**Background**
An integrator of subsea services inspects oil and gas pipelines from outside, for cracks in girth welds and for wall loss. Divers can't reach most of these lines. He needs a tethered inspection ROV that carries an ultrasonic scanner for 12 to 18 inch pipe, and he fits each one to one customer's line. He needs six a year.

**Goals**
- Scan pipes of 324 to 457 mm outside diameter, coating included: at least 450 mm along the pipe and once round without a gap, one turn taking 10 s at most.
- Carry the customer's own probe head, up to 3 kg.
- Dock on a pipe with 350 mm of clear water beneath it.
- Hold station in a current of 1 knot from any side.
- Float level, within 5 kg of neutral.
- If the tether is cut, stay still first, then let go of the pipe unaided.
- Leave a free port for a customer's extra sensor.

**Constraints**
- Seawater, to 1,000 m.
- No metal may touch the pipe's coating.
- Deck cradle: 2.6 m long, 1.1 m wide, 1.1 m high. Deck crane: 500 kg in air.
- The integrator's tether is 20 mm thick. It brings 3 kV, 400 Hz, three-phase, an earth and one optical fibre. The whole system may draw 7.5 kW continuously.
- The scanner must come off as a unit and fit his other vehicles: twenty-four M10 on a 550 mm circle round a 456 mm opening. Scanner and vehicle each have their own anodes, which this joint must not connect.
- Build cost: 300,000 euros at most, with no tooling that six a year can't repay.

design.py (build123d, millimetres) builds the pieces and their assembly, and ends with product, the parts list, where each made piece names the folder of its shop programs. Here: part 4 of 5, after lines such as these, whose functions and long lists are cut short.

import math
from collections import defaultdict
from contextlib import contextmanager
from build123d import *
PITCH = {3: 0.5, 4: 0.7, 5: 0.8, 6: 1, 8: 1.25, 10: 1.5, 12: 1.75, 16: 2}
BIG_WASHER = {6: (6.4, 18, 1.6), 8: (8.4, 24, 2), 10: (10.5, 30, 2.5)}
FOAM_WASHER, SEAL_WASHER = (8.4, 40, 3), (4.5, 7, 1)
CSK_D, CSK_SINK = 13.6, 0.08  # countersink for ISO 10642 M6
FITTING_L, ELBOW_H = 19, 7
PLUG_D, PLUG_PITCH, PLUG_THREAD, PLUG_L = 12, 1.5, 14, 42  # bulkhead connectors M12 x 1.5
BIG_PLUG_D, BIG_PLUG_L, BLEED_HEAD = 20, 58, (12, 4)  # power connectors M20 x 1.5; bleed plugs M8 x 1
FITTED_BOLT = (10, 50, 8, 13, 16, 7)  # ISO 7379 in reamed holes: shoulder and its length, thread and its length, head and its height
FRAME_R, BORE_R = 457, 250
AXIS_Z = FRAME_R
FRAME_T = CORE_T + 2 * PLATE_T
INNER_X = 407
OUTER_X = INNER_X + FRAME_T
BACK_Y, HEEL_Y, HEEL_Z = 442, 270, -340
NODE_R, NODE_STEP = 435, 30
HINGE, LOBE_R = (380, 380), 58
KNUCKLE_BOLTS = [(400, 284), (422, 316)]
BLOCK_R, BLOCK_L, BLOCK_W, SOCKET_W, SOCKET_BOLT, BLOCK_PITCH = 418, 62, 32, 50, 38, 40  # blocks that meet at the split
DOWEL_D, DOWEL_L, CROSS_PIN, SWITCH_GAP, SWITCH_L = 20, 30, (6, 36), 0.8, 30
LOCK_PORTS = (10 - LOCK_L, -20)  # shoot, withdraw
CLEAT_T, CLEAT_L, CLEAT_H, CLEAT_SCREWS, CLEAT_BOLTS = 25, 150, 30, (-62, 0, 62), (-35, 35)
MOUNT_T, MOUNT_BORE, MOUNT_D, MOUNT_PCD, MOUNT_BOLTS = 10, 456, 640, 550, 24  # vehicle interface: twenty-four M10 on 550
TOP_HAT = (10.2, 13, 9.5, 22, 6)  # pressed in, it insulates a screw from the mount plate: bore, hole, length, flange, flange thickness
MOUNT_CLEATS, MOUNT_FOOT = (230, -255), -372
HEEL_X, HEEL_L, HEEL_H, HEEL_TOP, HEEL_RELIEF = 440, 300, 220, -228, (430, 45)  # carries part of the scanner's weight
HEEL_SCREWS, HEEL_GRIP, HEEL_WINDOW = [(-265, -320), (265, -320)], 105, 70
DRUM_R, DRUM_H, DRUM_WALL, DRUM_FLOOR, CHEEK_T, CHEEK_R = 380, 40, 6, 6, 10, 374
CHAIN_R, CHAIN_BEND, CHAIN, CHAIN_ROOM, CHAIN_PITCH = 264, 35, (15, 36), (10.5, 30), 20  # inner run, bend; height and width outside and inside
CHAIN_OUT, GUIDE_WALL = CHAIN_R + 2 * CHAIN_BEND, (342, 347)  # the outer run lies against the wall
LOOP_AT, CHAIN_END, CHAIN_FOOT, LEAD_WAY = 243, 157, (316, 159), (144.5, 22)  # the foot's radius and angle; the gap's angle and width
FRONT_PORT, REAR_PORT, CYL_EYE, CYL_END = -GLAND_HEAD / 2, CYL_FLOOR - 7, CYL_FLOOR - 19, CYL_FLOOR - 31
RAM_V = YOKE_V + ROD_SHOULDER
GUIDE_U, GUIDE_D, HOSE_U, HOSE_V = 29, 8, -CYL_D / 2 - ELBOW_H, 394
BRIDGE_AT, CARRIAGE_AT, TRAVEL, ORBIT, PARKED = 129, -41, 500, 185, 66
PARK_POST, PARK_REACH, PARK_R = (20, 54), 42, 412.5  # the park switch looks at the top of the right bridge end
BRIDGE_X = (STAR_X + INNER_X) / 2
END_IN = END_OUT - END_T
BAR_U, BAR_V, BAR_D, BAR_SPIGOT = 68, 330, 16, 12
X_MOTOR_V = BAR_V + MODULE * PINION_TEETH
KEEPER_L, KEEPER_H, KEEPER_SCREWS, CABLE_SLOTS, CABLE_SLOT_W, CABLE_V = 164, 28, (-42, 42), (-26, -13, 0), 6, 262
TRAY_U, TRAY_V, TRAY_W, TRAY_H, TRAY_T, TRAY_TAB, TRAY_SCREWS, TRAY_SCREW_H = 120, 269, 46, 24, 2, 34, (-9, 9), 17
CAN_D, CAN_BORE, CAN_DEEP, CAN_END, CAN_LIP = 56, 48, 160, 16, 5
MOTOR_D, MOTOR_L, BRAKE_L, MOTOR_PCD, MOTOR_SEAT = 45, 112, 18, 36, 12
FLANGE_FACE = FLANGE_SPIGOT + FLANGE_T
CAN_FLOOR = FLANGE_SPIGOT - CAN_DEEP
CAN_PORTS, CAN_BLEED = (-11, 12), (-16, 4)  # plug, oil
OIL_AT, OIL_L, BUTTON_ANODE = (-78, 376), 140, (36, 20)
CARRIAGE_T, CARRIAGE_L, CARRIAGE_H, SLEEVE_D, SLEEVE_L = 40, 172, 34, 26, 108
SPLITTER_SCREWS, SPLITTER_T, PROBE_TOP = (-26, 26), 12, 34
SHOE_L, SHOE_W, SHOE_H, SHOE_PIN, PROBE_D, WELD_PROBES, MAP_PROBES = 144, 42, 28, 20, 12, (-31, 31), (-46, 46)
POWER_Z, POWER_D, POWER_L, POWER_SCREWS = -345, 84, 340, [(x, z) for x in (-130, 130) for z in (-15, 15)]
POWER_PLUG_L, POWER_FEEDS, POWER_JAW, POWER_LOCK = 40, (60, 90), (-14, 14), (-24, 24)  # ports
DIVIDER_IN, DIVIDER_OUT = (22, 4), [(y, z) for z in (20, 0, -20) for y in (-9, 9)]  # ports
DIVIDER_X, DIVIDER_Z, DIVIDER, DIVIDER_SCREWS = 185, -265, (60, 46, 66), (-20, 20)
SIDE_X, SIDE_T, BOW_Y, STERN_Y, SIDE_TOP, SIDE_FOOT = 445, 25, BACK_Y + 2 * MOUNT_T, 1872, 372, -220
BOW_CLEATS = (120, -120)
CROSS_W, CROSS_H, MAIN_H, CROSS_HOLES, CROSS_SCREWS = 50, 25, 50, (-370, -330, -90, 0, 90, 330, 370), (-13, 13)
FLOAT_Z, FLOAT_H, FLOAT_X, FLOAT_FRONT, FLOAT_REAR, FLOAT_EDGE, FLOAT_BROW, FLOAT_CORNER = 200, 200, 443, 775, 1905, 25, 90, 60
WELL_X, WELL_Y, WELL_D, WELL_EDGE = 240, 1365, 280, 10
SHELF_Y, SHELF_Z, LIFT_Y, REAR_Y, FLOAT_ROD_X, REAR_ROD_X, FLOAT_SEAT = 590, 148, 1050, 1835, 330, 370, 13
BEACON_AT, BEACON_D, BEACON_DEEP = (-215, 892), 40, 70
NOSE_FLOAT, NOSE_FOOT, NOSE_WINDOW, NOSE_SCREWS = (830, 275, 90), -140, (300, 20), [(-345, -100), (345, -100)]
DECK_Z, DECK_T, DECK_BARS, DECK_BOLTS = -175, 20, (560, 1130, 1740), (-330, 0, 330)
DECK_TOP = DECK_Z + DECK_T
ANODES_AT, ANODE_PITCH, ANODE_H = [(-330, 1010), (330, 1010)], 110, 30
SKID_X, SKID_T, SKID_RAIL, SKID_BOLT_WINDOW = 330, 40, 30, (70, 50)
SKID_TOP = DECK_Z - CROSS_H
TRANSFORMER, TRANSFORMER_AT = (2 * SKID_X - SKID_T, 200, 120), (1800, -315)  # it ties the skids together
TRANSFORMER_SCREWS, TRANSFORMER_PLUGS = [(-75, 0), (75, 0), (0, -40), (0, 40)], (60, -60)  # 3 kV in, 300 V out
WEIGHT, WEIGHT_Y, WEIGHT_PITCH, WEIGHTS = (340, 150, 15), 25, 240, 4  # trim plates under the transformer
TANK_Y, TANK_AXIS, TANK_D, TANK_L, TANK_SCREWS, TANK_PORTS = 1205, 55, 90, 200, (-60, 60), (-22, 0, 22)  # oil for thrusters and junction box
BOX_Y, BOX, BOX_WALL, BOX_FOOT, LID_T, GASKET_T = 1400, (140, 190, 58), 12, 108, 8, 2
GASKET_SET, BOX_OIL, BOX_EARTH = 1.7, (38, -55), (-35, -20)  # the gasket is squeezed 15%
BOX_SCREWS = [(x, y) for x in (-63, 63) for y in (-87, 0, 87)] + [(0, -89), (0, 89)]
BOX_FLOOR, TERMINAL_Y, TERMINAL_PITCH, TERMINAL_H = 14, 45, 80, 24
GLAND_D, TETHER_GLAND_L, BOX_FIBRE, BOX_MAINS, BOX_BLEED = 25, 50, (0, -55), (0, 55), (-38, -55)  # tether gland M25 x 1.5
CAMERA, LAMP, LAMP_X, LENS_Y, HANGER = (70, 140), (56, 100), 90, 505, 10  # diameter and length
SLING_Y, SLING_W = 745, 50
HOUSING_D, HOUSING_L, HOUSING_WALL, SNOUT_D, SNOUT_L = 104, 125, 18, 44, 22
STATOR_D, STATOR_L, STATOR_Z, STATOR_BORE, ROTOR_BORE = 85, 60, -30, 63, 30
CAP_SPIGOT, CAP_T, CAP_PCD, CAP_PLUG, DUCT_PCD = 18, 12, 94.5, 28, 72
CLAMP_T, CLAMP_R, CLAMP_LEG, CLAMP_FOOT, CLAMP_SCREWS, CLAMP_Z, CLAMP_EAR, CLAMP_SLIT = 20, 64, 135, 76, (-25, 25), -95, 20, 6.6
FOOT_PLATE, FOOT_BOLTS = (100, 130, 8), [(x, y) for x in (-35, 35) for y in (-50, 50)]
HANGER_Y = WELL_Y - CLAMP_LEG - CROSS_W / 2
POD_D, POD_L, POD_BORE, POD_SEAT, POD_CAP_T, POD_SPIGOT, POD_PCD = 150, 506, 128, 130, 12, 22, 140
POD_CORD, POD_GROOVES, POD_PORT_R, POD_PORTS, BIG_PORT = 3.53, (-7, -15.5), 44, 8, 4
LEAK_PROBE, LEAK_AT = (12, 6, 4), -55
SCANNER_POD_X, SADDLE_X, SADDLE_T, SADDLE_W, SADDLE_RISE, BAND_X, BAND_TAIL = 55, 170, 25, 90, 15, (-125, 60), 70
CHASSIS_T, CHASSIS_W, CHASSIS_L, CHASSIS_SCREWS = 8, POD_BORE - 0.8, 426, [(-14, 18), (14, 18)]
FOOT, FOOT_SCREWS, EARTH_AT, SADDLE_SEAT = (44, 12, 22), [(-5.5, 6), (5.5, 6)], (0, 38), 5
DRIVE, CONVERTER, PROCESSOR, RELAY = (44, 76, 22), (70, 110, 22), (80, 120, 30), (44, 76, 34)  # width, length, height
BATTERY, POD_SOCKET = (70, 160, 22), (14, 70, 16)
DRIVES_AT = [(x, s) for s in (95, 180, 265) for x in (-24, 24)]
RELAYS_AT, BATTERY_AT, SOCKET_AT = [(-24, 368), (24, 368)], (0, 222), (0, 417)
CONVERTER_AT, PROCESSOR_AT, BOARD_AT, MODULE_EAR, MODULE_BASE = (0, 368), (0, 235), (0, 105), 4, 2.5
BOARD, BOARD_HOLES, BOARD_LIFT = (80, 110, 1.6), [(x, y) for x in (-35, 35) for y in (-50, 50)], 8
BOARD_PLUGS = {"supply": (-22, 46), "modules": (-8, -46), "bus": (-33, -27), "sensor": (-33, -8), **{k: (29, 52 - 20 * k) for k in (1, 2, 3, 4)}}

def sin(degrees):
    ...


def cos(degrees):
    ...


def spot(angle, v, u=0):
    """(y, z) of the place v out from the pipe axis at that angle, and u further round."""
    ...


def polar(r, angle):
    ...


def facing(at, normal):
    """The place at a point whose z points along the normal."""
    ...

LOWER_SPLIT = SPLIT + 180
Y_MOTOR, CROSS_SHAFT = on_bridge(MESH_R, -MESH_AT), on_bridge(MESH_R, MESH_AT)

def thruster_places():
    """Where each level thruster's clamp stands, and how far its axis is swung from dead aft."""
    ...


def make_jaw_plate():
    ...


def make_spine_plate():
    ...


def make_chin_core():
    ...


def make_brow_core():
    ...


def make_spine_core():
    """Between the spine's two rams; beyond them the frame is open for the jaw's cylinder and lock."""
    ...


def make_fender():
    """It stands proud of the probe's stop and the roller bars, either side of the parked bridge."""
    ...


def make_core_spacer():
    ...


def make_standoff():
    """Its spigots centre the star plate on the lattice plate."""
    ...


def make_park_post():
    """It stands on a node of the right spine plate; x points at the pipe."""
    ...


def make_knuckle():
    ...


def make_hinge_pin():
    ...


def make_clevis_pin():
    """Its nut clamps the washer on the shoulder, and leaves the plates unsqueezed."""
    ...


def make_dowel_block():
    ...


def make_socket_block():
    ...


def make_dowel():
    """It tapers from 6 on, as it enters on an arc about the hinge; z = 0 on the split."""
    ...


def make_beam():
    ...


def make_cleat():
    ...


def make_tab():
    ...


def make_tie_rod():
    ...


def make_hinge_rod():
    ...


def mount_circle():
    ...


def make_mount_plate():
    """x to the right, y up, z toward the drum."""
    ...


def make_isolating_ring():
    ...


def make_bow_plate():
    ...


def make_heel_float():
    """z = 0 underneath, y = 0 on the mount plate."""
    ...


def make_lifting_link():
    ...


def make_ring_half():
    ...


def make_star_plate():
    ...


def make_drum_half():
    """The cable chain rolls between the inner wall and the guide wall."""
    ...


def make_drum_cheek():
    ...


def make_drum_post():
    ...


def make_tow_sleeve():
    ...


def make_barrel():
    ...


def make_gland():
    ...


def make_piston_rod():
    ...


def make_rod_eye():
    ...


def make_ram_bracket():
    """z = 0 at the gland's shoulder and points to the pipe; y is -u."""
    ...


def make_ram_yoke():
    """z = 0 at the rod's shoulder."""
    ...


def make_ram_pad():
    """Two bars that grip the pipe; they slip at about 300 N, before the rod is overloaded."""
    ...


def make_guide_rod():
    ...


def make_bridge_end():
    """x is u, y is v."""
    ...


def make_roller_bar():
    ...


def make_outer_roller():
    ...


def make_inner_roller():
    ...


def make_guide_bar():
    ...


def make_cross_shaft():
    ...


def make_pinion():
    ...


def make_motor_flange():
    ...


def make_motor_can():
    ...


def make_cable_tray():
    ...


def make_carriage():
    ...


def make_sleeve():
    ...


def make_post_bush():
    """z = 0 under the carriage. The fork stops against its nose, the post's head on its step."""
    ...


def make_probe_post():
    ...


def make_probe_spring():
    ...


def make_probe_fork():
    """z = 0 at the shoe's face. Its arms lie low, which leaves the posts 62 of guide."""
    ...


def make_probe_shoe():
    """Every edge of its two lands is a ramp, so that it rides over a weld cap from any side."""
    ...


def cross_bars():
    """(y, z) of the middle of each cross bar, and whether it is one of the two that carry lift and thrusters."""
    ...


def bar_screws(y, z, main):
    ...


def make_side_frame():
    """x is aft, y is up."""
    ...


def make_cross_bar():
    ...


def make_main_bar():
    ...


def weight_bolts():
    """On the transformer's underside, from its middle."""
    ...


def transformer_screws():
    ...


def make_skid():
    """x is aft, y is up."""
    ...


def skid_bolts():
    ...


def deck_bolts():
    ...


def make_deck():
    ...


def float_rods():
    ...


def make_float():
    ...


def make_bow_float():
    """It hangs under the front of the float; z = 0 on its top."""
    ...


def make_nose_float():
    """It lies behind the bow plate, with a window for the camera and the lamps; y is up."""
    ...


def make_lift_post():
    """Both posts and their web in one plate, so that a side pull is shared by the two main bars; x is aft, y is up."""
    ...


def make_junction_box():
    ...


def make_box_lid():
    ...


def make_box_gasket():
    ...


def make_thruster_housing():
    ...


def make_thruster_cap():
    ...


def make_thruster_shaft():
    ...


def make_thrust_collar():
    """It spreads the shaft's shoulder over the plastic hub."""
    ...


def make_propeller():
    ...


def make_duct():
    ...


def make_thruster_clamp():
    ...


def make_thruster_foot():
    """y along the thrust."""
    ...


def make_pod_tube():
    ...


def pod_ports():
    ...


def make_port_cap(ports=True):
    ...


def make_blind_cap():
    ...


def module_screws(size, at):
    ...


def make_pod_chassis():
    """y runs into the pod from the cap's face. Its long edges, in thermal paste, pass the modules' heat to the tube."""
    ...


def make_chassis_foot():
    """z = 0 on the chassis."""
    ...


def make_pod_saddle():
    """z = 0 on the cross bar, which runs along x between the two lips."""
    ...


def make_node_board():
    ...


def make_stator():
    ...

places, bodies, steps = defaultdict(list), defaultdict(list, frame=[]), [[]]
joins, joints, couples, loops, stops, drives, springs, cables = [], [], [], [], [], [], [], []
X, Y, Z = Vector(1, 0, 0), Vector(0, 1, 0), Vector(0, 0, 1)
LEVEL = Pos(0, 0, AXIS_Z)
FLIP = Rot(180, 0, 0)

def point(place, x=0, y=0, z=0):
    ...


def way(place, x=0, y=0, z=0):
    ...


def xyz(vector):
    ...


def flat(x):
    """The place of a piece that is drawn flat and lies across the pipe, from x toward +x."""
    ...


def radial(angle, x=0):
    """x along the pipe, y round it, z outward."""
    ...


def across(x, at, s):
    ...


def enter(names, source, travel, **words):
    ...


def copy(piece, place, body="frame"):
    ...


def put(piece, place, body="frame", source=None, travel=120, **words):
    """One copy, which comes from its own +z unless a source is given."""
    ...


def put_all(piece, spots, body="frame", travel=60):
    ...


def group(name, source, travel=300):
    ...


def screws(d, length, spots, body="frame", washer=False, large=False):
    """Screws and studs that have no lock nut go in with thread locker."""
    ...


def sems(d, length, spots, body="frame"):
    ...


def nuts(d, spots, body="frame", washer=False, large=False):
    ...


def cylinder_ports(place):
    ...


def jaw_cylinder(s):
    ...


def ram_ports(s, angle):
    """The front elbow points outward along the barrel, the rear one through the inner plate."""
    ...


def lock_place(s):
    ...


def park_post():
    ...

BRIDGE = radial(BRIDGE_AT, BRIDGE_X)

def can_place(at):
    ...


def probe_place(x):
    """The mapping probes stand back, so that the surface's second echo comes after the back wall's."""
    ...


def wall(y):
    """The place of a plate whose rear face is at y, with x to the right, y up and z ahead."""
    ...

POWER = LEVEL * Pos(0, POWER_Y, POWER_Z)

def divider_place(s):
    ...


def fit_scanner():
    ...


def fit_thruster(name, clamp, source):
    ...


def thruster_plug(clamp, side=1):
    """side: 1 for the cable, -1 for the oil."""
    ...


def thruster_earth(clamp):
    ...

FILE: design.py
def level_clamp(at, swing):
    return LEVEL * Pos(*at, DECK_TOP + FOOT_PLATE[2] + CLAMP_LEG) * Rot(0, 0, swing) * Plane(origin=(0, 0, 0), x_dir=-X, z_dir=Y).location


def fit_level_thruster(name, at, swing):
    foot = LEVEL * Pos(*at, DECK_TOP) * Rot(0, 0, swing)
    with group(name + " on its foot", Z):
        put("Thruster foot", foot)
        screws(8, 45, [foot * Pos(*bolt, FOOT_PLATE[2]) for bolt in FOOT_BOLTS])
        fit_thruster(name, level_clamp(at, swing), Z)
        screws(8, 25, [foot * Pos(u, 0, 0) * FLIP for u in CLAMP_SCREWS])
    nuts(8, [foot * Pos(*bolt, -DECK_T) * FLIP for bolt in FOOT_BOLTS], large=True)


def upright_clamp(s):
    return LEVEL * Plane(origin=(s * WELL_X, WELL_Y, FLOAT_Z - MAIN_H / 2), x_dir=-X, z_dir=-Z).location


POD_RISE = SADDLE_RISE + POD_D / 2
SCANNER_POD = flat(SCANNER_POD_X) * Pos(SHELF_Y, SHELF_Z + POD_RISE, 0)
VEHICLE_POD = flat(0) * Pos(LIFT_Y, FLOAT_Z - MAIN_H - POD_RISE, 0)
# What each cap's ports hold; no two kinds of connector mate with each other
VEHICLE_PORTS = {-1: ["Connector"] * 3 + ["Signal connector", "Link connector", "Depth sensor", "Fibre connector", "Supply connector"],
                 1: ["Connector"] * 3 + ["Signal connector", "Vent valve", "Signal connector"] + ["Blanking plug"] * 2}
SCANNER_PORTS = {-1: ["Link connector"] + ["Motor connector"] * 2 + ["Probe connector", "Pump connector"] + ["Signal connector"] * 2 + ["Vent valve"],
                 1: []}


def cap_place(pod, s):
    return pod * Pos(0, 0, s * POD_L / 2) * Rot(0, 0 if s > 0 else 180, 0)


def pod_port(pod, s, k):
    """Port k counts from aft and above, over the top."""
    x, y = pod_ports()[k]
    return cap_place(pod, s) * Pos(s * x, y, POD_CAP_T)


def chassis_place(pod):
    return pod * Plane(origin=(0, -CHASSIS_T / 2, POD_SPIGOT - POD_L / 2), x_dir=-X, z_dir=Y).location


def module_place(pod, at, above):
    return chassis_place(pod) * (Pos(*at, CHASSIS_T) if above else Pos(*at, 0) * Rot(0, 180, 0))


def earth_place(pod):
    """On the side at which the supply comes in."""
    return module_place(pod, EARTH_AT, pod is SCANNER_POD)


def leak_place(pod):
    return cap_place(pod, -1) * Pos(0, LEAK_AT, -POD_SPIGOT) * FLIP


def fit_pod(name, pod, source, modules):
    """modules: (piece, size, place on the chassis, whether on top)."""
    ports = VEHICLE_PORTS if pod is VEHICLE_POD else SCANNER_PORTS
    with group(name, source, 200):
        put("Pod tube", pod)
        for s in (-1, 1):
            cap = cap_place(pod, s)
            with group(f"{name} cap {s + 2}", s * X, 470 if s < 0 else 30):
                cover = put("Port cap" if ports[s] else "Blind cap", cap)
                for z in POD_GROOVES:
                    put("Pod seal", cap * Pos(0, 0, z), source=-s * X, travel=25)
                for k, piece in enumerate(ports[s]):
                    put(piece, pod_port(pod, s, k), travel=20)
                if s < 0:
                    chassis = chassis_place(pod)
                    joins.append([put("Leak probe", leak_place(pod), travel=20), cover, "glue"])
                    put("Chassis foot", chassis * Pos(0, 0, CHASSIS_T), source=X, travel=30)
                    screws(4, 20, [chassis * facing((x, FOOT[1], z + CHASSIS_T / 2), Y) for x, z in CHASSIS_SCREWS])
                    put("Pod chassis", chassis, source=X, travel=30)
                    screws(4, 16, [chassis * Pos(*at) * FLIP for at in FOOT_SCREWS])
                    screws(4, 6, [earth_place(pod)])
                    for piece, size, at, above in modules:
                        put(piece, place := module_place(pod, at, above) * Rot(0, 0, 90 * (size is POD_SOCKET)), travel=40)
                        screws(3, 8, [place * Pos(*hole, MODULE_BASE) for hole in module_screws(size, (0, 0))])
                    board = module_place(pod, BOARD_AT, False)
                    put_all("Board spacer", [board * Pos(*hole) for hole in BOARD_HOLES], travel=10)
                    put("Node board", board * Pos(0, 0, BOARD_LIFT), travel=40)
                    screws(3, 6, [board * Pos(*hole, BOARD_LIFT + BOARD[2]) for hole in BOARD_HOLES])
            screws(5, 20, [cap * Pos(*polar(POD_PCD / 2, a), POD_CAP_T) for a in (45, 135, 225, 315)])


def fit_pod_mount(name, pod, bar_face, modules):
    saddles = [bar_face * Pos(s * SADDLE_X, 0, 0) for s in (-1, 1)]
    put_all("Pod saddle", saddles, travel=30)
    sems(8, 25, [saddle * Pos(0, 0, SADDLE_SEAT) for saddle in saddles])
    fit_pod(name, pod, way(bar_face, z=1), modules)
    tube = f"Pod tube-{len(places['Pod tube'])}"
    for x in BAND_X:
        # The scanner's pod lies on its saddles and is tied; the vehicle's hangs under them in steel bands, drawn to 1 kN
        piece, join = ("Long pod band", "clamp") if pod is VEHICLE_POD else ("Pod band", "tie")
        joins.append([put(piece, bar_face * Pos(x, 0, POD_RISE), in_place="tied"), tube, join])


BOX_PLACE = LEVEL * Pos(0, BOX_Y, DECK_TOP)
LID_TOP = BOX[2] + GASKET_SET + LID_T
TANK = LEVEL * Pos(0, TANK_Y, DECK_TOP)
TRANSFORMER_PLACE = LEVEL * Pos(0, *TRANSFORMER_AT)


def fit_junction_box():
    with group("junction box", Z):
        put("Junction box", BOX_PLACE)
        put("Terminal block", BOX_PLACE * Pos(0, TERMINAL_Y, BOX_FLOOR))
        screws(4, 10, [BOX_PLACE * Pos(s * TERMINAL_PITCH / 2, TERMINAL_Y, BOX_FLOOR + 4) for s in (-1, 1)])
        screws(4, 6, [BOX_PLACE * Pos(*BOX_EARTH, BOX_FLOOR)])
        put("Box gasket", BOX_PLACE * Pos(0, 0, BOX[2]))
        put("Box lid", BOX_PLACE * Pos(0, 0, BOX[2] + GASKET_SET))
        screws(5, 20, [BOX_PLACE * Pos(*at, LID_TOP) for at in BOX_SCREWS])
        put("Tether gland", BOX_PLACE * Pos(0, 0, LID_TOP), travel=20)
        for piece, port in (("Primary connector", BOX_MAINS), ("Fibre connector", BOX_FIBRE), ("Hose fitting", BOX_OIL), ("Bleed plug", BOX_BLEED)):
            put(piece, BOX_PLACE * Pos(*port, LID_TOP), travel=20)


def fit_vehicle():
    below = lambda x, y: LEVEL * Pos(x, y, DECK_Z) * FLIP
    put("Deck", LEVEL * Pos(0, 0, DECK_Z))
    enter([copy("Cross bar", LEVEL * Pos(0, y, z)) for y, z, _ in cross_bars() if z < 0], -Z, 60)
    sems(8, 60, [LEVEL * Pos(*at, DECK_TOP) for at in deck_bolts()])
    nuts(8, [LEVEL * Pos(*at, DECK_Z - CROSS_H) * FLIP for at in deck_bolts()])
    screws(8, 90, [LEVEL * Pos(*at, DECK_TOP) for at in skid_bolts()], large=True)
    put("Oil tank", TANK)
    sems(8, 35, [below(x, TANK_Y) for x in TANK_SCREWS])
    for name, (at, swing) in zip(("left bow", "right bow", "left stern", "right stern"), thruster_places()):
        fit_level_thruster(name + " thruster", at, swing)
    fit_junction_box()
    sems(8, 35, [below(0, BOX_Y + s * BOX_FOOT) for s in (-1, 1)])
    put_all("Anode", [LEVEL * Pos(*at, DECK_TOP) for at in ANODES_AT])
    sems(8, 35, [below(x, y + s * ANODE_PITCH / 2) for x, y in ANODES_AT for s in (-1, 1)])
    fit_skids()
    outside = lambda s, y, z: across(s * (SIDE_X + SIDE_T), (y, z), s)
    for s in (-1, 1):
        side = put("Side frame", flat(SIDE_X if s > 0 else -SIDE_X - SIDE_T), source=s * X)
        joins.append([put("Sling eye", LEVEL * Pos(s * (SIDE_X + SIDE_T / 2), SLING_Y, SIDE_TOP), in_place="tied"), side, "linked"])
        sems(8, 45, [outside(s, *at) for y, z, main in cross_bars() if z < 0 for at in bar_screws(y, z, main)])
        for z in BOW_CLEATS:
            put("Cleat", wall(BOW_Y + MOUNT_T) * Pos(s * (SIDE_X - CLEAT_T / 2), z, 0), travel=40)
        sems(8, 45, [outside(s, BOW_Y + MOUNT_T + CLEAT_H / 2, z + u) for z in BOW_CLEATS for u in CLEAT_BOLTS])
    fit_shelf()
    fit_lift_bars()
    put("Cross bar", LEVEL * Pos(0, REAR_Y, FLOAT_Z - CROSS_H / 2), travel=300)
    for s in (-1, 1):
        sems(8, 45, [outside(s, *at) for y, z, main in cross_bars() if z > 0 for at in bar_screws(y, z, main)])
    fit_float()
    fit_bow()


def fit_shelf():
    with group("shelf", Z):
        put("Cross bar", LEVEL * Pos(0, SHELF_Y, SHELF_Z - CROSS_H / 2))
        for piece, x in (("Camera", 0), ("Lamp", -LAMP_X), ("Lamp", LAMP_X)):
            put(piece, LEVEL * Pos(x, SHELF_Y, SHELF_Z - CROSS_H), source=-Z)
            screws(8, 40, [LEVEL * Pos(x, SHELF_Y, SHELF_Z)])
        fit_pod_mount("scanner pod", SCANNER_POD, LEVEL * Pos(0, SHELF_Y, SHELF_Z), [("Scan drive", DRIVE, at, True) for at in DRIVES_AT[:2]]
                      + [("Backup battery", BATTERY, BATTERY_AT, True), ("Converter", CONVERTER, CONVERTER_AT, True),
                         ("Flaw detector", PROCESSOR, PROCESSOR_AT, False), ("Ethernet switch", RELAY, RELAYS_AT[0], False),
                         ("Pump drive", RELAY, RELAYS_AT[1], False)])


def fit_lift_bars():
    under = [LEVEL * Pos(0, y, FLOAT_Z - MAIN_H) * FLIP for y in (LIFT_Y, HANGER_Y)]
    with group("lift bars", Z, 450):
        put("Lift post", flat(0) * Pos(0, FLOAT_Z, 0))
        enter([copy("Main bar", face * FLIP * Pos(0, 0, MAIN_H / 2)) for face in under], -Z, 60)
        screws(12, 80, under)
        for s, side in ((-1, "left"), (1, "right")):
            fit_thruster(side + " lift thruster", upright_clamp(s), Y)
            screws(8, 70, [LEVEL * facing((s * WELL_X + u, HANGER_Y - CROSS_W / 2, FLOAT_Z - MAIN_H / 2), -Y) for u in CLAMP_SCREWS])
        fit_pod_mount("vehicle pod", VEHICLE_POD, under[0], [("Thruster drive", DRIVE, at, True) for at in DRIVES_AT]
                      + [("Converter", CONVERTER, CONVERTER_AT, True), ("Multiplexer", PROCESSOR, PROCESSOR_AT, False),
                         ("Contactor", RELAY, RELAYS_AT[0], False), ("Fuse block", RELAY, RELAYS_AT[1], False),
                         ("Pod socket", POD_SOCKET, SOCKET_AT, False)])


def fit_bow():
    back, foam = BOW_Y + MOUNT_T, BOW_Y + MOUNT_T + NOSE_FLOAT[2]
    with group("bow", -Y):
        put("Bow plate", wall(back))
        put("Nose float", wall(foam), source=Y)
        screws(8, 120, [wall(BOW_Y) * Pos(*at) for at in NOSE_SCREWS])
        put_all("Float washer", [wall(foam) * Pos(*at) * FLIP for at in NOSE_SCREWS], travel=30)
        nuts(8, [wall(foam + FOAM_WASHER[2]) * Pos(*at) * FLIP for at in NOSE_SCREWS])
    put_all("Countersunk M6x25", [wall(BOW_Y) * Pos(s * (SIDE_X - CLEAT_T / 2), z + u, -CSK_SINK) for s in (-1, 1) for z in BOW_CLEATS
                                  for u in CLEAT_SCREWS], travel=30)


def fit_skids():
    with group("skids", -Z):
        put("Transformer", TRANSFORMER_PLACE)
        for s in (-1, 1):
            put("Skid", flat(s * SKID_X - SKID_T / 2), source=s * X)
            sems(8, 60, [across(s * (SKID_X + SKID_T / 2), at, s) for at in transformer_screws()])
        for k in range(WEIGHTS):
            put("Trim weight", TRANSFORMER_PLACE * Pos(0, WEIGHT_Y, -TRANSFORMER[2] / 2 - k * WEIGHT[2]) * FLIP)
        screws(8, 80, [TRANSFORMER_PLACE * Pos(x, y, z - WEIGHTS * WEIGHT[2]) * FLIP for x, y, z in weight_bolts()], large=True)
    for x, y in skid_bolts():
        seat, path = LEVEL * Pos(x, y, SKID_TOP - SKID_RAIL) * FLIP, [-Z * 16, X * x / 2]
        put("Large washer M8", seat, source=path)
        put("Nut M8", seat * Pos(0, 0, BIG_WASHER[8][2]), source=path)


def fit_float():
    top = FLOAT_Z + FLOAT_H
    with group("floats", Z, 450):
        foam = put("Float", LEVEL * Pos(0, 0, FLOAT_Z))
        joins.append([put("Bow float", LEVEL * Pos(0, 0, FLOAT_Z), source=-Z), foam, "glue"])
    seats = [LEVEL * Pos(*at, top - FLOAT_SEAT) for at in float_rods()]
    for piece, pair in (("Long float rod", seats[:2]), ("Float rod", seats[2:])):
        put_all(piece, [seat * Pos(0, 0, 12.5) for seat in pair], travel=275)
    put_all("Float washer", seats, travel=30)
    nuts(8, [seat * Pos(0, 0, FOAM_WASHER[2]) for seat in seats[:3]])
    put("Eye nut", seats[3] * Pos(0, 0, FOAM_WASHER[2]), travel=30)
    nuts(8, [LEVEL * Pos(x, y, FLOAT_Z - (MAIN_H if y == LIFT_Y else CROSS_H)) * FLIP for x, y in float_rods()])
    put_all("Eye bolt", [LEVEL * Pos(0, y, top + 2) * Rot(0, 0, 90) for y in (LIFT_Y, HANGER_Y)], travel=35)
    joins.append([put("Beacon", LEVEL * Pos(*BEACON_AT, top), travel=80), foam, "glue"])


def fit_all():
    fit_vehicle()
    put("Isolating ring", wall(BOW_Y))
    with group("scanner", -Y):
        fit_scanner()
    for x, z in mount_circle():
        put("Flanged screw M10x35", wall(BACK_Y - TOP_HAT[4]) * Pos(x, z), source=[-Y * 47, -Z * z, -Y * 2 * FRAME_R])
    put("Heel float", LEVEL * Pos(0, BACK_Y + MOUNT_T, HEEL_TOP - HEEL_H), source=-Z, travel=220)
    for at in HEEL_SCREWS:
        put("Screw M8x130", wall(BACK_Y) * Pos(*at), source=[-Y * 135, -Z * 200])
        seat = wall(BACK_Y + MOUNT_T + HEEL_GRIP) * Pos(*at) * FLIP
        put("Float washer", seat, source=[Y * 20, -Z * 200])
        put("Nut M8", seat * Pos(0, 0, FOAM_WASHER[2]), source=[Y * 20, -Z * 200])


# ---- Cables, hoses and rigging
# Supply: the tether brings 3 kV, 400 Hz, three phases of 3 A, an earth and a fibre to the terminal block in the junction box. The surface
#   unit watches the insulation and trips on an earth fault. The transformer gives 300 V DC, 33 A, and 55 A for a minute, through 60 A connectors.
#   300 V rail, behind the contactor and its 60 A fuse: the fuse block, with 10 A for each thruster drive (3.8 A, 8 A peak), 4 A for the
#     scanner's converter, and a chopper that holds the rail under 340 V when the propellers brake. In all that would be
#     25 A, and 52 A at the peak; the surface controller holds the six drives to 20.8 A between them, and so the rail to 23 A.
#   24 V, 25 A in the vehicle pod (fused converter ahead of the contactor): multiplexer, camera, depth sensor, node board; the board switches
#     both lamps and the contactor's coil.
#   24 V, 25 A in the scanner pod, through the backup battery, which adds 15 A: two scan drives (3.3 A each, 8 A peak), pump drive (12.5 A,
#     stopped by the power unit's pressure switch), flaw detector, Ethernet switch, node board; the board switches the four valve solenoids
#     (jaw open, jaw shut, grip, release) and reads the jaw switch. The orbit's drive lifts its motor's spring-applied brake.
# Data: the fibre runs from the junction box to the multiplexer, which takes the camera, the vehicle pod's RS-485 bus (node board, depth
#   sensor), an isolated bus for the six drives, which keeps the 300 V away from the board, and, by Ethernet in the link cable, the scanner's
#   switch; that takes the flaw detector and the scanner pod's bus (node board, both scan drives, pump drive).
#   Each board reads its pod's leak probe; a leak in the vehicle pod drops the contactor.
# Each motor's cable carries its phases, an earth and its Hall or encoder lines to its own drive. The probes' coaxial leads end at
#   the flaw detector. The earth is screwed to the junction box, each pod's chassis and each thruster's cap; the caps' screws sit on bare
#   metal and earth the tubes and housings. The deck's anodes are bonded to the box, the lift bars and the bow plate. The scanner is
#   insulated from the vehicle and has its own: two on the mount plate, with a strap across each hinge, and one on the bridge.
# Stop: the surface stop button opens the tether's supply; if telemetry ends, both boards cut their drives. Either way nothing moves: the
#   valves centre and shut, the pilot checks hold jaw and rams, and the brake holds the bridge.
# Interlocks: the jaw-open solenoid is wired through the park switch, so the jaw opens only with the bridge on the spine's half. The jaw
#   switch enables the grip valve and the scan drives. Sequence valves shoot the locks before the rams grip, withdraw them only after
#   the rams are home, and feed the jaw only after that.
# Release: only if the scanner grips deeper than 5 m and has heard nothing for ten minutes, its board parks the bridge on the battery,
#   releases rams and locks, and opens the jaw; that takes 2 of the battery's 38 Wh.
# Oil: power unit, flow divider with a pilot check at each outlet, both ends of each ram; both ends of each jaw cylinder and each lock.
#   The tank keeps the thrusters and the junction box 0.5 bar above the sea, and the bridge's compensator the two scan motors; each
#   housing is filled by its hose until the oil runs clear from its bleed plug, held uppermost.
# Each link in a pod is one sheathed loom with all its cores, out and back; the looms have one size. Hoses, bridle and lifting line
#   are listed as cables, and their ties are left out
HOSE, LEAD, MOTOR_LEAD, LOOM, WIRE = 6, 5, 10, 4, 3
LANE_X, DIVE_X, LANE_R, LANE_STEP = {1: 401, -1: -372}, {1: 386, -1: -372}, {1: 346, -1: 388}, 7
DRUM_LANES, CROSSING_X, OVER_CAN = (-391, -383, -375), -305, X_MOTOR_V + CAN_D / 2 + 3.5
KNOT, APEX, LINE_TOP = (112, 880, 547), (0, 933, 747), 1580
LOCK_DIVES, EARTH = [(-122, 376), (-112, 368)], "green plastic"


def at(x, y, z):
    return Vector(x, y, z + AXIS_Z)


def round_pipe(x, r, start, end=None):
    """Points on a circle about the pipe, 12 degrees apart at most."""
    count = 0 if end is None else math.ceil(abs(end - start) / 12)
    return [at(x, *spot(start + (end - start) * k / count if count else start, r)) for k in range(count + 1)]


def lead_out(place, length, run):
    """The tip of a plug or fitting, and the first corner beyond it."""
    return [point(place, z=length), point(place, z=length + run)]


def cable(d, *runs, finish="black rubber", bend=3.4):
    """Each run is a body followed by the corners on it; they are rounded to so many diameters."""
    corners = [(run[0], corner) for run in runs for corner in run[1:]]
    spans = [b - a for (_, a), (_, b) in zip(corners, corners[1:])]
    through = [(*corners[0], spans[0])]
    for k, ((body, corner), before, after) in enumerate(zip(corners[1:], spans, spans[1:])):
        turn, inward, onward = before.get_angle(after), before.normalized(), after.normalized()
        room = min(before.length / (2 if k else 1.05), after.length / (2 if k < len(spans) - 2 else 1.05))
        reach = min(bend * d * math.tan(math.radians(turn / 2)), room)
        for place, heading in [(corner, inward + onward)] if turn < 14 else [(corner - inward * reach, inward), (corner + onward * reach, onward)]:
            if (place - through[-1][1]).length > 0.5:
                through.append((body, place, heading))
    through.append((*corners[-1], spans[-1]))
    cables.append({"d": d, "finish": finish, "through": [[body, [round(c, 1) for c in place], xyz(heading.normalized())] for body, place,
                                                         heading in through]})


def run_rigging():
    for s in (-1, 1):
        cable(24, ("frame", at(s * (SIDE_X + SIDE_T / 2), SLING_Y, SIDE_TOP + 14), at(s * KNOT[0], *KNOT[1:]), at(*APEX)), finish="#4b2a7b fabric")
    cable(12, ("frame", at(-KNOT[0], *KNOT[1:]), at(0, KNOT[1], KNOT[2] - 18), at(*KNOT)), finish="dark grey fabric", bend=20)
    cable(22, ("frame", at(*APEX), at(*APEX[:2], LINE_TOP + 200)), finish="black fabric")
    cable(16, ("frame", at(0, HANGER_Y, FLOAT_Z + FLOAT_H + 72), at(20, 1130, 850), at(10, APEX[1] + 20, 1150)), finish="black fabric", bend=40)  # rear leg; the tether is lashed to it, which relieves its gland
    cable(20, ("frame", point(BOX_PLACE, z=LID_TOP + TETHER_GLAND_L), at(0, BOX_Y, 430), at(0, 1080, 760), at(0, 965, 1100), at(0, 965, 1400),
               at(0, 1040, LINE_TOP + 150), at(0, 890, LINE_TOP + 150),
               at(0, 905, 1400), at(0, 905, 1080), at(150, 1000, 654), at(490, 1000, 455), at(900, 1000, 490)), finish="yellow rubber", bend=20)

def run_hoses(s):
    x, lane = LANE_X[s], lambda k: LANE_R[s] + k * LANE_STEP
    middle = s * (INNER_X + FRAME_T / 2)
    hinge = lambda angle: at(x, HINGE[0] + 42 * cos(angle), HINGE[1] + 42 * sin(angle))
    for row, angle in enumerate((160, 40, 280)):
        for k, (port, v) in enumerate(zip(ram_ports(s, angle), (HOSE_V, RAM_V - REAR_PORT))):
            r = lane(k + 2 * (angle == 40))
            start = [point(port, FITTING_L, 0, ELBOW_H)] + [point(radial(angle), along, HOSE_U, v) for along in (middle, DIVE_X[s])[k:]]
            outlet = divider_place(s) * facing((DIVIDER[0] / 2, *DIVIDER_OUT[2 * (1, 0, 2)[row] + k]), X)
            end = round_pipe(s * 368, 440, 206 + 4 * row + 2 * k) + lead_out(outlet, FITTING_L, 50)[::-1]
            if angle == 40:
                dx = X * (-s * k * LANE_STEP)
                cable(HOSE, ("jaw", *start, *round_pipe(x, r, 45, 104), at(x, 270, 385) + dx, hinge(95) + dx),
                      ("frame", hinge(15) + dx, at(x, 385, 290) + dx, *round_pipe(x, r, 160, 200), *end))
            else:
                cable(HOSE, ("frame", *start, *round_pipe(x, r, *((168, 196) if angle == 160 else (266, 222))), *end))
    for k, port in enumerate(cylinder_ports(jaw_cylinder(s))):
        dive = (372, 224) if k == 0 else (385, 206)
        supply = POWER * facing((s * POWER_L / 2, 0, POWER_JAW[1 - k]), s * X)
        cable(HOSE, (f"{'left' if s < 0 else 'right'} jaw barrel", *lead_out(port, FITTING_L, 22)[:2 - k]),
              ("frame", at(middle, *dive), at(DIVE_X[s], *dive), *round_pipe(x, lane(4 + k), 164, 214 + 3 * k),
               *round_pipe(s * 368, 450, 222 + 2 * k), *lead_out(supply, FITTING_L, 60)[::-1]))
    for k, (z, y, dive) in enumerate(zip(LOCK_PORTS, POWER_LOCK, LOCK_DIVES)):
        lock, supply = lock_place(s) * facing((0, 12, z), Y), POWER * facing((s * POWER_L / 2, y, 0), s * X)
        cable(HOSE, ("frame", *lead_out(lock, FITTING_L, 25), *[point(radial(LOWER_SPLIT), along, *dive) for along in (middle, DIVE_X[s])],
                     *round_pipe(x, lane(3 - k), 288, 222), *round_pipe(s * 368, 450, 214 + 3 * k), *lead_out(supply, FITTING_L, 70)[::-1]))
    strap = lambda along, r, angle: at(s * along, HINGE[0] + r * cos(angle), HINGE[1] + r * sin(angle))
    tip = OUTER_X - FITTED_BOLT[1] - FITTED_BOLT[3]
    cable(WIRE, ("frame", *lead_out(across(s * tip, KNUCKLE_BOLTS[1], -s), 0, 14)),
          ("jaw", strap(tip - 14, 24, -50), strap(INNER_X - 2, BIG_WASHER[8][1] / 2, -50)), finish=EARTH)
    for feed, z in zip(POWER_FEEDS, DIVIDER_IN):
        inlet = divider_place(s) * facing((-DIVIDER[0] / 2, 0, z), -X)
        cable(HOSE, ("frame", *lead_out(POWER * Pos(s * feed, 0, POWER_D / 2), FITTING_L, DIVIDER_Z + z - POWER_Z - POWER_D / 2 - FITTING_L),
                     *lead_out(inlet, FITTING_L, 14)[::-1]))


def run_bridge_cables():
    b = lambda x, u, v: point(BRIDGE, x, u, v)
    end_of = lambda motor, k, length, run: lead_out(can_place(motor) * Pos(0, CAN_PORTS[k], CAN_FLOOR - CAN_END) * FLIP, length, run)
    turn_x, lead_x = FLANGE_FACE - END_IN - CAN_FLOOR + CAN_END + PLUG_L + 18, CARRIAGE_AT - (CARRIAGE_T + SPLITTER_T) / 2
    over_can = lambda x, s: [b(x, s * 5, OVER_CAN), b(CROSSING_X + 36, s * 5, OVER_CAN)]  # between the probe's posts
    starts = [[("orbit", *end_of(Y_MOTOR, 0, PLUG_L, 18), b(turn_x, -102, 268), b(CROSSING_X, -102, 268))],
              [("scan", b(lead_x, 24, BAR_V - 14), b(lead_x, 24, 288), b(lead_x, TRAY_U - 42, TRAY_V), b(lead_x + 40, TRAY_U - 42, TRAY_V)),
               ("orbit", b(105, TRAY_U - 42, TRAY_V), b(105, TRAY_U - 6, TRAY_V), b(CROSSING_X + 14, TRAY_U - 6, TRAY_V),
                b(CROSSING_X + 14, 40, CABLE_V))],
              [("orbit", *end_of((0, X_MOTOR_V), 0, PLUG_L, 18), *over_can(turn_x, 1), b(CROSSING_X, 38, 398), b(CROSSING_X, 45, BAR_V))]]
    for k, (start, u, x, port) in enumerate(zip(starts, CABLE_SLOTS, DRUM_LANES, (2, 3, 1))):
        loop = [at(x, *spot(LOOP_AT, CHAIN_R + CHAIN_BEND * (1 - cos(a)), CHAIN_BEND * sin(a))) for a in range(12, 180, 12)]
        cable(LEAD, *start, ("orbit", b(CROSSING_X, u, CABLE_V), b(x - BRIDGE_X, u, CABLE_V), *round_pipe(x, CHAIN_R, BRIDGE_AT + 10)),
              ("frame", *round_pipe(x, CHAIN_R, BRIDGE_AT + 20, LOOP_AT), *loop, *round_pipe(x, CHAIN_OUT, LOOP_AT, CHAIN_END - 2),
               *round_pipe(x, CHAIN_OUT, LEAD_WAY[0]), *round_pipe(x, DRUM_R + 25, LEAD_WAY[0]), at(-315 + 8 * k, BACK_Y - 45, MOUNT_CLEATS[0] + 8),
               at(-315 + 8 * k, BOW_Y + 40, MOUNT_CLEATS[0] + 8), *lead_out(pod_port(SCANNER_POD, -1, port), PLUG_L, 50)[::-1]))
    for x, u in zip(sorted(WELD_PROBES + MAP_PROBES), (-4, 4, -12, 12)):
        cable(2.5, ("probe rock", *lead_out(probe_place(x), PROBE_TOP, 25)), ("scan", b(lead_x, u, BAR_V - 40), b(lead_x, u, BAR_V - 14)), bend=12)
    oil_u, oil_v = OIL_AT
    cable(LEAD, ("orbit", *end_of((0, X_MOTOR_V), 1, FITTING_L, 18), *over_can(turn_x - 23, -1), b(CROSSING_X + 8, -38, 398),
                 b(CROSSING_X + 8, oil_u + 10, oil_v + 6)))
    cable(LEAD, ("orbit", *end_of(Y_MOTOR, 1, FITTING_L, 18), b(turn_x - 23, -135, 326), b(CROSSING_X + 12, -135, 326),
                 b(CROSSING_X + 12, oil_u - 9, oil_v - 7)))
    for motor in (Y_MOTOR, (0, X_MOTOR_V)):  # the tail's slack lies in two turns round the motor's encoder
        turns = [(*polar(21, a), CAN_FLOOR + 7 + a / 25) for a in range(-30, 721, 30)]
        tail = [(0, CAN_PORTS[0], CAN_FLOOR - CAN_END + PLUG_THREAD), (0, CAN_PORTS[0], CAN_FLOOR + 7), *turns, (*polar(18, 30), 6 - MOTOR_L)]
        cable(WIRE, ("orbit", *[point(can_place(motor), *corner) for corner in tail]))


def run_oil_hoses(s, bow, stern):
    port = lambda clamp: lead_out(thruster_plug(clamp, -1), FITTING_L, 28)
    tank = lambda k: lead_out(TANK * facing((s * TANK_L / 2, TANK_PORTS[k], TANK_AXIS), s * X), FITTING_L, 50)[::-1]
    lift = port(upright_clamp(s))
    cable(HOSE, ("frame", *port(bow), at(s * 60, 660, -125), at(s * 60, 1080, -130), at(s * 170, 1130, -110), *tank(0)))
    cable(HOSE, ("frame", *lift, lift[-1] + X * s * 76, at(s * (WELL_X + 76), WELL_Y - CAP_PLUG, 140), at(s * 385, 1270, 110),
                 at(s * 385, TANK_Y, -100), *tank(1)))
    cable(HOSE, ("frame", *port(stern), at(s * 385, 1450, -125), at(s * 390, 1250, -125), *tank(2)))


def wire_thruster(clamp):
    """The three phases make half a turn behind the stator, so that they can be plugged before the cap is on."""
    motor, face, tail = clamp * Pos(0, 0, -CLAMP_Z), CAP_SPIGOT - HOUSING_L, PLUG_THREAD - CAP_T - HOUSING_L
    for k, colour in enumerate(("red", "white", "blue")):
        y, r = CAP_PLUG + 2.5 * (k - 1), 33 + 2.2 * k
        corners = [(-1, y, tail), (-1, y, face + 6), *[(*polar(r, a), face + 6) for a in range(130, 281, 30)], (*polar(r, 305), STATOR_Z - STATOR_L - 6)]
        cable(2, ("frame", *[point(motor, *corner) for corner in corners]), finish=colour + " plastic")
    cable(2, ("frame", point(motor, 2.5, CAP_PLUG, tail), point(motor, 2.5, CAP_PLUG, face + 7), point(thruster_earth(clamp), -4, 10, 7),
              point(thruster_earth(clamp), z=4)), finish=EARTH)


def run_bonds():
    anodes = [LEVEL * Pos(*place, DECK_TOP + ANODE_H) for place in ANODES_AT]
    for s, anode in zip((-1, 1), anodes):
        cable(WIRE, ("frame", *lead_out(anode, 0, 20), at(s * 140, 1120, -60), at(s * 140, 1270, -50),
                     *lead_out(BOX_PLACE * Pos(*BOX_SCREWS[3 * (s > 0)], LID_TOP), 5, 25)[::-1]), finish=EARTH)
    nose, rod = wall(BOW_Y + 120) * Pos(*NOSE_SCREWS[0]) * FLIP, LEVEL * Pos(FLOAT_ROD_X, LIFT_Y, FLOAT_Z - MAIN_H - 11.5) * FLIP
    cable(WIRE, ("frame", *lead_out(anodes[0] * Pos(0, -30, 0), 0, 20), at(-425, 940, -145), at(-425, 640, -145), *lead_out(nose, 0, 25)[::-1]),
          finish=EARTH)
    cable(WIRE, ("frame", *lead_out(anodes[1] * Pos(0, 30, 0), 0, 20), at(436, LIFT_Y, -80), at(436, LIFT_Y, 122), *lead_out(rod, 0, 16)[::-1]),
          finish=EARTH)


def run_vehicle_cables():
    plug = lambda pod, s, k, run, length=PLUG_L: lead_out(pod_port(pod, s, k), length, run)[::-1]
    clamps = [level_clamp(*place) for place in thruster_places()]
    for s, bow, stern in ((-1, *clamps[::2]), (1, *clamps[1::2])):
        lift = point(thruster_plug(upright_clamp(s)), z=PLUG_L + 36)
        cable(MOTOR_LEAD, ("frame", *lead_out(thruster_plug(bow), PLUG_L, 62), at(s * 215, 585, 90), at(s * 405, 660, 130), at(s * 405, 950, 130),
                           *plug(VEHICLE_POD, s, 2, 98)))
        cable(MOTOR_LEAD, ("frame", *lead_out(thruster_plug(stern), PLUG_L, 45), at(s * 395, 1430, 70), *plug(VEHICLE_POD, s, 0, 88)))
        cable(MOTOR_LEAD, ("frame", *lead_out(thruster_plug(upright_clamp(s)), PLUG_L, 36), lift + X * s * 76,
                           at(s * (WELL_X + 76), WELL_Y + CAP_PLUG, 145), at(s * 365, 1290, 135), *plug(VEHICLE_POD, s, 1, 58)))
        run_oil_hoses(s, bow, stern)
        lamp = at(s * LAMP_X, LENS_Y + LAMP[1] + 25, SHELF_Z - CROSS_H - HANGER - LAMP[0] / 2)
        cable(HOSE, ("frame", lamp, lamp + Y * 28, at(s * 388, 655, 150), at(s * 388, 950, 150), *plug(VEHICLE_POD, s, 3, 81)))
        for clamp in (bow, stern, upright_clamp(s)):
            wire_thruster(clamp)
    camera = at(0, LENS_Y + CAMERA[1] + 25, SHELF_Z - CROSS_H - HANGER - CAMERA[0] / 2)
    cable(HOSE, ("frame", camera, camera + Y * 32, at(110, 702, 85), at(200, 648, 100), at(422, 645, 165), at(422, 950, 165),
                 *plug(VEHICLE_POD, 1, 5, 115)))
    cable(MOTOR_LEAD, ("frame", *plug(VEHICLE_POD, -1, 4, 115)[::-1], at(-422, 950, 165), at(-422, 700, 165), *plug(SCANNER_POD, -1, 0, 110)))
    primary, secondary = (TRANSFORMER_PLACE * facing((x, -TRANSFORMER[1] / 2, 0), -Y) for x in TRANSFORMER_PLUGS)
    cable(12, ("frame", *lead_out(BOX_PLACE * Pos(*BOX_MAINS, LID_TOP), BIG_PLUG_L, 50), at(60, 1610, 21), *lead_out(primary, POWER_PLUG_L, 50)[::-1]))
    cable(16, ("frame", *lead_out(secondary, POWER_PLUG_L, 100), at(-120, 1030, TRANSFORMER_AT[1]), at(-120, 1030, -75), at(-385, 1090, -75),
               *plug(VEHICLE_POD, -1, 7, 62, BIG_PLUG_L)))
    cable(HOSE, ("frame", *lead_out(BOX_PLACE * Pos(*BOX_FIBRE, LID_TOP), PLUG_L, 50), at(0, 1190, 10), at(-345, 1185, 0), *plug(VEHICLE_POD, -1, 6, 38)),
          finish="orange rubber", bend=6)
    cable(8, ("frame", *lead_out(POWER * Pos(0, 0, POWER_D / 2), POWER_PLUG_L, 55), at(-110, 421, -190), at(-270, 424, -150), at(-319, 434, -80),
              at(-319, 434, 120), at(-332, 410, 215), at(-332, 500, 215), *plug(SCANNER_POD, -1, 4, 80)))
    switch = lambda x, u, v: point(radial(LOWER_SPLIT), x, u, v)
    gap, tail = -INNER_X - FRAME_T / 2, DOWEL_L + SWITCH_GAP + SWITCH_L
    cable(4, ("frame", switch(gap, -tail, BLOCK_R), switch(gap, -tail - 14, BLOCK_R), switch(gap, -106, 386), switch(LANE_X[-1], -106, 386),
              *round_pipe(LANE_X[-1], 404, 292, 210), *round_pipe(-365, 445, 203), at(-308, 436, -150), at(-308, 436, 120), at(-316, 420, 205),
              at(-316, 500, 205), *plug(SCANNER_POD, -1, 5, 64)))
    park, between = park_post() * facing((NODE_R - PARK_R, 0, PARK_REACH), -X), BOW_Y - MOUNT_T / 2
    cable(4, ("frame", *lead_out(park, SWITCH_L, 30), at(INNER_X - PARK_REACH, between, 215), at(INNER_X - PARK_REACH, 500, 215), at(340, 500, 145),
              at(-345, 500, 145), at(-345, 540, 175), *plug(SCANNER_POD, -1, 6, 93)))
    inside = lambda x, y, z: point(BOX_PLACE, x, y, z)
    for y, x, depth, colour in ((0, -15, LID_T, "red"), (BOX_FIBRE[1], 15, PLUG_THREAD, "orange")):
        cable(LEAD, ("frame", inside(0, y, LID_TOP - depth), inside(0, y, BOX_FLOOR + 14), inside(x, TERMINAL_Y - 27, BOX_FLOOR + 14),
                     inside(x, TERMINAL_Y - 12, BOX_FLOOR + 14)), finish=colour + " plastic")
    cable(LEAD, ("frame", inside(*BOX_MAINS, LID_TOP - PLUG_THREAD), inside(0, TERMINAL_Y + 6, BOX_FLOOR + TERMINAL_H)), finish="red plastic")
    cable(WIRE, ("frame", inside(BOX_EARTH[0] + 6, TERMINAL_Y - 12, BOX_FLOOR + 18), inside(*BOX_EARTH, BOX_FLOOR + 18),
                 inside(*BOX_EARTH, BOX_FLOOR + 4)), finish=EARTH)
    cable(HOSE, ("frame", *lead_out(TANK * Pos(BOX_OIL[0], 0, TANK_AXIS + TANK_D / 2), FITTING_L, 28),
                 *lead_out(BOX_PLACE * Pos(*BOX_OIL, LID_TOP), FITTING_L, 60)[::-1]))


def in_chassis(pod, place, z):
    return (chassis_place(pod).inverse() * place * Pos(0, 0, z)).position


def behind_port(pod, s, k):
    return [in_chassis(pod, pod_port(pod, s, k), z) for z in (-PLUG_THREAD, -POD_CAP_T - POD_SPIGOT - 10)]


def wire_pod(pod, supply, links):
    """A link joins two terminals: a port of the left cap, "leak", or a module (size, place, whether on top).
    Wires change sides round the chassis's far end."""
    chassis = chassis_place(pod)

    def way_out(terminal, side, run):
        """Corners in the chassis's own frame, up to the height at which the wire runs over the modules."""
        if isinstance(terminal, tuple):
            size, (x, y), above = terminal
            start = in_chassis(pod, module_place(pod, (x, y + side * size[1] / 4), above), size[2])
            return [start, Vector(start.X, start.Y, run[above])]
        start, free = [in_chassis(pod, leak_place(pod), z) for z in (LEAK_PROBE[2], 14)] if terminal == "leak" else behind_port(pod, -1, terminal)
        return [start, free, Vector(free.X / 2, free.Y + 24, run[free.Z > 0])]

    for k, (a, b) in enumerate(links):
        run = (-47 - k % 3 * 0.5, 46 + k % 3 * 3)
        start, end = way_out(a, 1, run), way_out(b, -1, run)
        here, there = start[-1].Z, end[-1].Z
        round_end = [(4 * (k % 9 - 4), CHASSIS_L + 12, z) for z in (here, there)] if here != there else []
        cable(LOOM, ("frame", *[point(chassis, *corner) for corner in start + round_end + end[::-1]]))
    cable(WIRE, ("frame", *[point(chassis, *corner) for corner in behind_port(pod, -1, supply)], *lead_out(earth_place(pod), 4, 16)[::-1]), finish=EARTH)


def wire_far_cap(pod, ways):
    """The right cap's leads share one plug, which is pushed into the socket with the cap 150 off; their slack then coils behind the cap."""
    for k, x in ways.items():
        start, free = behind_port(pod, 1, k)
        first = math.degrees(math.atan2(free.Z - CHASSIS_T / 2, free.X))
        coil = [(POD_PORT_R * cos(first + a), free.Y - a / 90, CHASSIS_T / 2 + POD_PORT_R * sin(first + a)) for a in range(45, int(525 - first), 45)]
        socket = [(x, SOCKET_AT[1] + POD_SOCKET[0] / 2 + run, -POD_SOCKET[2] / 2) for run in (14, 0)]
        cable(LOOM, ("frame", *[point(chassis_place(pod), *corner) for corner in [start, free, *coil, *socket]]))


def run_cables():
    run_rigging()
    for s in (-1, 1):
        run_hoses(s)
    run_bridge_cables()
    run_vehicle_cables()
    run_bonds()
    drive = [(DRIVE, place, True) for place in DRIVES_AT]
    converter, processor, battery = (CONVERTER, CONVERTER_AT, True), (PROCESSOR, PROCESSOR_AT, False), (BATTERY, BATTERY_AT, True)
    contactor, fuses = switch, pump = [(RELAY, place, False) for place in RELAYS_AT]
    board = {name: ((0, 0, BOARD_LIFT + BOARD[2] + 8), (BOARD_AT[0] - x, BOARD_AT[1] + y), False) for name, (x, y) in BOARD_PLUGS.items()}
    both = [(board["modules"], processor), ("leak", board["sensor"])]
    ways = dict(zip((0, 1, 2, 3, 5), range(-20, 21, 10)))
    far = {k: ((0, 0, POD_SOCKET[2]), (x, SOCKET_AT[1]), False) for k, x in ways.items()}
    wire_far_cap(VEHICLE_POD, ways)
    wire_pod(VEHICLE_POD, 7, both
             + [(7, contactor), (7, converter), (converter, board["supply"]), (contactor, fuses), (fuses, 4), *[(fuses, each) for each in drive]]  # power
             + [(0, drive[0]), (1, drive[2]), (2, drive[1]), (far[0], drive[4]), (far[1], drive[3]), (far[2], drive[5])]  # thrusters
             + [(3, board[1]), (far[3], board[2]), (board[3], contactor), (5, board["sensor"])]  # lamps, coil, the depth sensor's supply
             + [(6, processor), (4, processor), (far[5], processor), (board["bus"], processor), (5, board["bus"])]  # data
             + [(processor, drive[0]), *zip(drive, drive[1:])])  # the drives' own bus
    wire_pod(SCANNER_POD, 0, both
             + [(0, converter), (converter, battery), *[(battery, each) for each in (board["supply"], *drive[:2], pump)], (board["modules"], switch)]  # power
             + [(1, drive[0]), (2, drive[1]), (3, processor), (4, pump), (5, board["sensor"])]  # motors, probes, jaw switch
             + [(board[1], 6), (6, 4), *[(4, board[k]) for k in (2, 3, 4)]]  # solenoids, the first through the park switch
             + [(0, switch), (processor, switch), (board["bus"], switch), (board["bus"], drive[0]), (drive[0], drive[1]), (drive[1], pump)])  # data


# ---- Parts list
ALU, SHEET, STAINLESS, ACETAL = "aluminium 6061-T6", "aluminium 5052-H32", "stainless steel 316", "acetal (POM)"
GREY, BLACK, CREAM = "#7c7c7e anodised aluminium", "black anodised aluminium", "#cfc6a4 plastic"
STANDARDS = {"Screw": "ISO4762", "Nut": "ISO7040", "Washer": "ISO7089"}
SEMS_GRAMS = {(5, 16): 4.5, (5, 20): 5, (6, 16): 9, (6, 20): 8, (8, 25): 17, (8, 35): 25, (8, 45): 29, (8, 60): 35}


def thread(male, d, start, end, pitch=None):
    """From start to end: points, or heights on z."""
    ends = [list(p) if isinstance(p, tuple) else [0, 0, p] for p in (start, end)]
    return {"male": male, "d": d, "pitch": pitch or PITCH[d], "from": ends[0], "to": ends[1]}


def made(folder, material, finish, *threads):
    return {"folder": folder, "material": material, "finish": finish, **({"threads": list(threads)} if threads else {})}


def unit(name, material, finish, grams, *threads):
    return {"bought": name, "material": material, "finish": finish, "grams": grams, **({"threads": list(threads)} if threads else {})}


def syntactic(name, finish, grams):
    """Syntactic foam, a rigid composite, which its maker routes to our drawing."""
    return unit(f"{name} routed to drawing, rigid epoxy with glass microspheres, 365 kg/m3, 1000 m", "epoxy with glass microspheres", finish, grams)


def standard(name):
    return {"bought": name, "material": STAINLESS, "finish": "stainless steel"}


def connector(ways, d=PLUG_D, grams=45):
    return unit(f"subsea bulkhead connector M{d}x1.5 with keyed plug, {ways}, 300 bar", "brass and neoprene", "black rubber", grams,
                thread(True, d, 0, -PLUG_THREAD, PLUG_PITCH))


def copies(piece, shape):
    return [place * shape for place in places[piece]]


if __name__ == "__main__":
    fit_all()
    run_cables()
    assembly = Compound(children=[
        *copies("Jaw plate", make_jaw_plate()),  # Jaw plate
        *copies("Spine plate", make_spine_plate()),  # Spine plate
        *copies("Chin core", make_chin_core()),  # Chin core
        *copies("Brow core", make_brow_core()),  # Brow core
        *copies("Spine core", make_spine_core()),  # Spine core
        *copies("Heel float", make_heel_float()),  # Heel float
        *copies("Bow float", make_bow_float()),  # Bow float
        *copies("Nose float", make_nose_float()),  # Nose float
        *copies("Fender", make_fender()),  # Fender
        *copies("Park post", make_park_post()),  # Park post
        *copies("Core spacer", make_core_spacer()),  # Core spacer
        *copies("Standoff", make_standoff()),  # Standoff
        *copies("Knuckle", make_knuckle()),  # Knuckle
        *copies("Hinge pin", make_hinge_pin()),  # Hinge pin
        *copies("Clevis pin", make_clevis_pin()),  # Clevis pin
        *copies("Dowel block", make_dowel_block()),  # Dowel block
        *copies("Socket block", make_socket_block()),  # Socket block
        *copies("Dowel", make_dowel()),  # Dowel
        *copies("Beam", make_beam()),  # Beam
        *copies("Keel beam", make_beam()),  # Keel beam
        *copies("Cleat", make_cleat()),  # Cleat
        *copies("Tab", make_tab()),  # Tab
        *copies("Tie rod", make_tie_rod()),  # Tie rod
        *copies("Hinge rod", make_hinge_rod()),  # Hinge rod
        *copies("Mount plate", make_mount_plate()),  # Mount plate
        *copies("Isolating ring", make_isolating_ring()),  # Isolating ring
        *copies("Bow plate", make_bow_plate()),  # Bow plate
        *copies("Lifting link", make_lifting_link()),  # Lifting link
        *copies("Ring half", make_ring_half()),  # Ring half
        *copies("Star plate", make_star_plate()),  # Star plate
        *copies("Drum half", make_drum_half()),  # Drum half
        *copies("Drum cheek", make_drum_cheek()),  # Drum cheek
        *copies("Drum post", make_drum_post()),  # Drum post
        *copies("Tow sleeve", make_tow_sleeve()),  # Tow sleeve
        *copies("Barrel", make_barrel()),  # Barrel
        *copies("Gland", make_gland()),  # Gland
        *copies("Piston rod", make_piston_rod()),  # Piston rod
        *copies("Rod eye", make_rod_eye()),  # Rod eye
        *copies("Ram bracket", make_ram_bracket()),  # Ram bracket
        *copies("Ram yoke", make_ram_yoke()),  # Ram yoke
        *copies("Ram pad", make_ram_pad()),  # Ram pad
        *copies("Guide rod", make_guide_rod()),  # Guide rod
        *copies("Bridge end", make_bridge_end()),  # Bridge end
        *copies("Roller bar", make_roller_bar()),  # Roller bar
        *copies("Outer roller", make_outer_roller()),  # Outer roller
        *copies("Inner roller", make_inner_roller()),  # Inner roller
        *copies("Guide bar", make_guide_bar()),  # Guide bar
        *copies("Cross shaft", make_cross_shaft()),  # Cross shaft
        *copies("Pinion", make_pinion()),  # Pinion
        *copies("Motor flange", make_motor_flange()),  # Motor flange
        *copies("Motor can", make_motor_can()),  # Motor can
        *copies("Cable tray", make_cable_tray()),  # Cable tray
        *copies("Carriage", make_carriage()),  # Carriage
        *copies("Sleeve", make_sleeve()),  # Sleeve
        *copies("Post bush", make_post_bush()),  # Post bush
        *copies("Probe post", make_probe_post()),  # Probe post
        *copies("Probe spring", make_probe_spring()),  # Probe spring
        *copies("Probe fork", make_probe_fork()),  # Probe fork
        *copies("Probe shoe", make_probe_shoe()),  # Probe shoe
        *copies("Side frame", make_side_frame()),  # Side frame
        *copies("Cross bar", make_cross_bar()),  # Cross bar
        *copies("Main bar", make_main_bar()),  # Main bar
        *copies("Deck", make_deck()),  # Deck
        *copies("Skid", make_skid()),  # Skid
        *copies("Float", make_float()),  # Float
        *copies("Lift post", make_lift_post()),  # Lift post
        *copies("Junction box", make_junction_box()),  # Junction box
        *copies("Box lid", make_box_lid()),  # Box lid
        *copies("Box gasket", make_box_gasket()),  # Box gasket
        *copies("Thruster housing", make_thruster_housing()),  # Thruster housing
        *copies("Thruster cap", make_thruster_cap()),  # Thruster cap
        *copies("Thruster shaft", make_thruster_shaft()),  # Thruster shaft
        *copies("Propeller", make_propeller()),  # Propeller
        *copies("Duct", make_duct()),  # Duct
        *copies("Thruster clamp", make_thruster_clamp()),  # Thruster clamp
        *copies("Thruster foot", make_thruster_foot()),  # Thruster foot
        *copies("Thrust collar", make_thrust_collar()),  # Thrust collar
        *copies("Pod tube", make_pod_tube()),  # Pod tube
        *copies("Port cap", make_port_cap()),  # Port cap
        *copies("Blind cap", make_blind_cap()),  # Blind cap
        *copies("Pod chassis", make_pod_chassis()),  # Pod chassis
        *copies("Chassis foot", make_chassis_foot()),  # Chassis foot
        *copies("Pod saddle", make_pod_saddle()),  # Pod saddle
        *copies("Node board", make_node_board()),  # Node board
        *copies("Thruster stator", make_stator()),  # Thruster stator
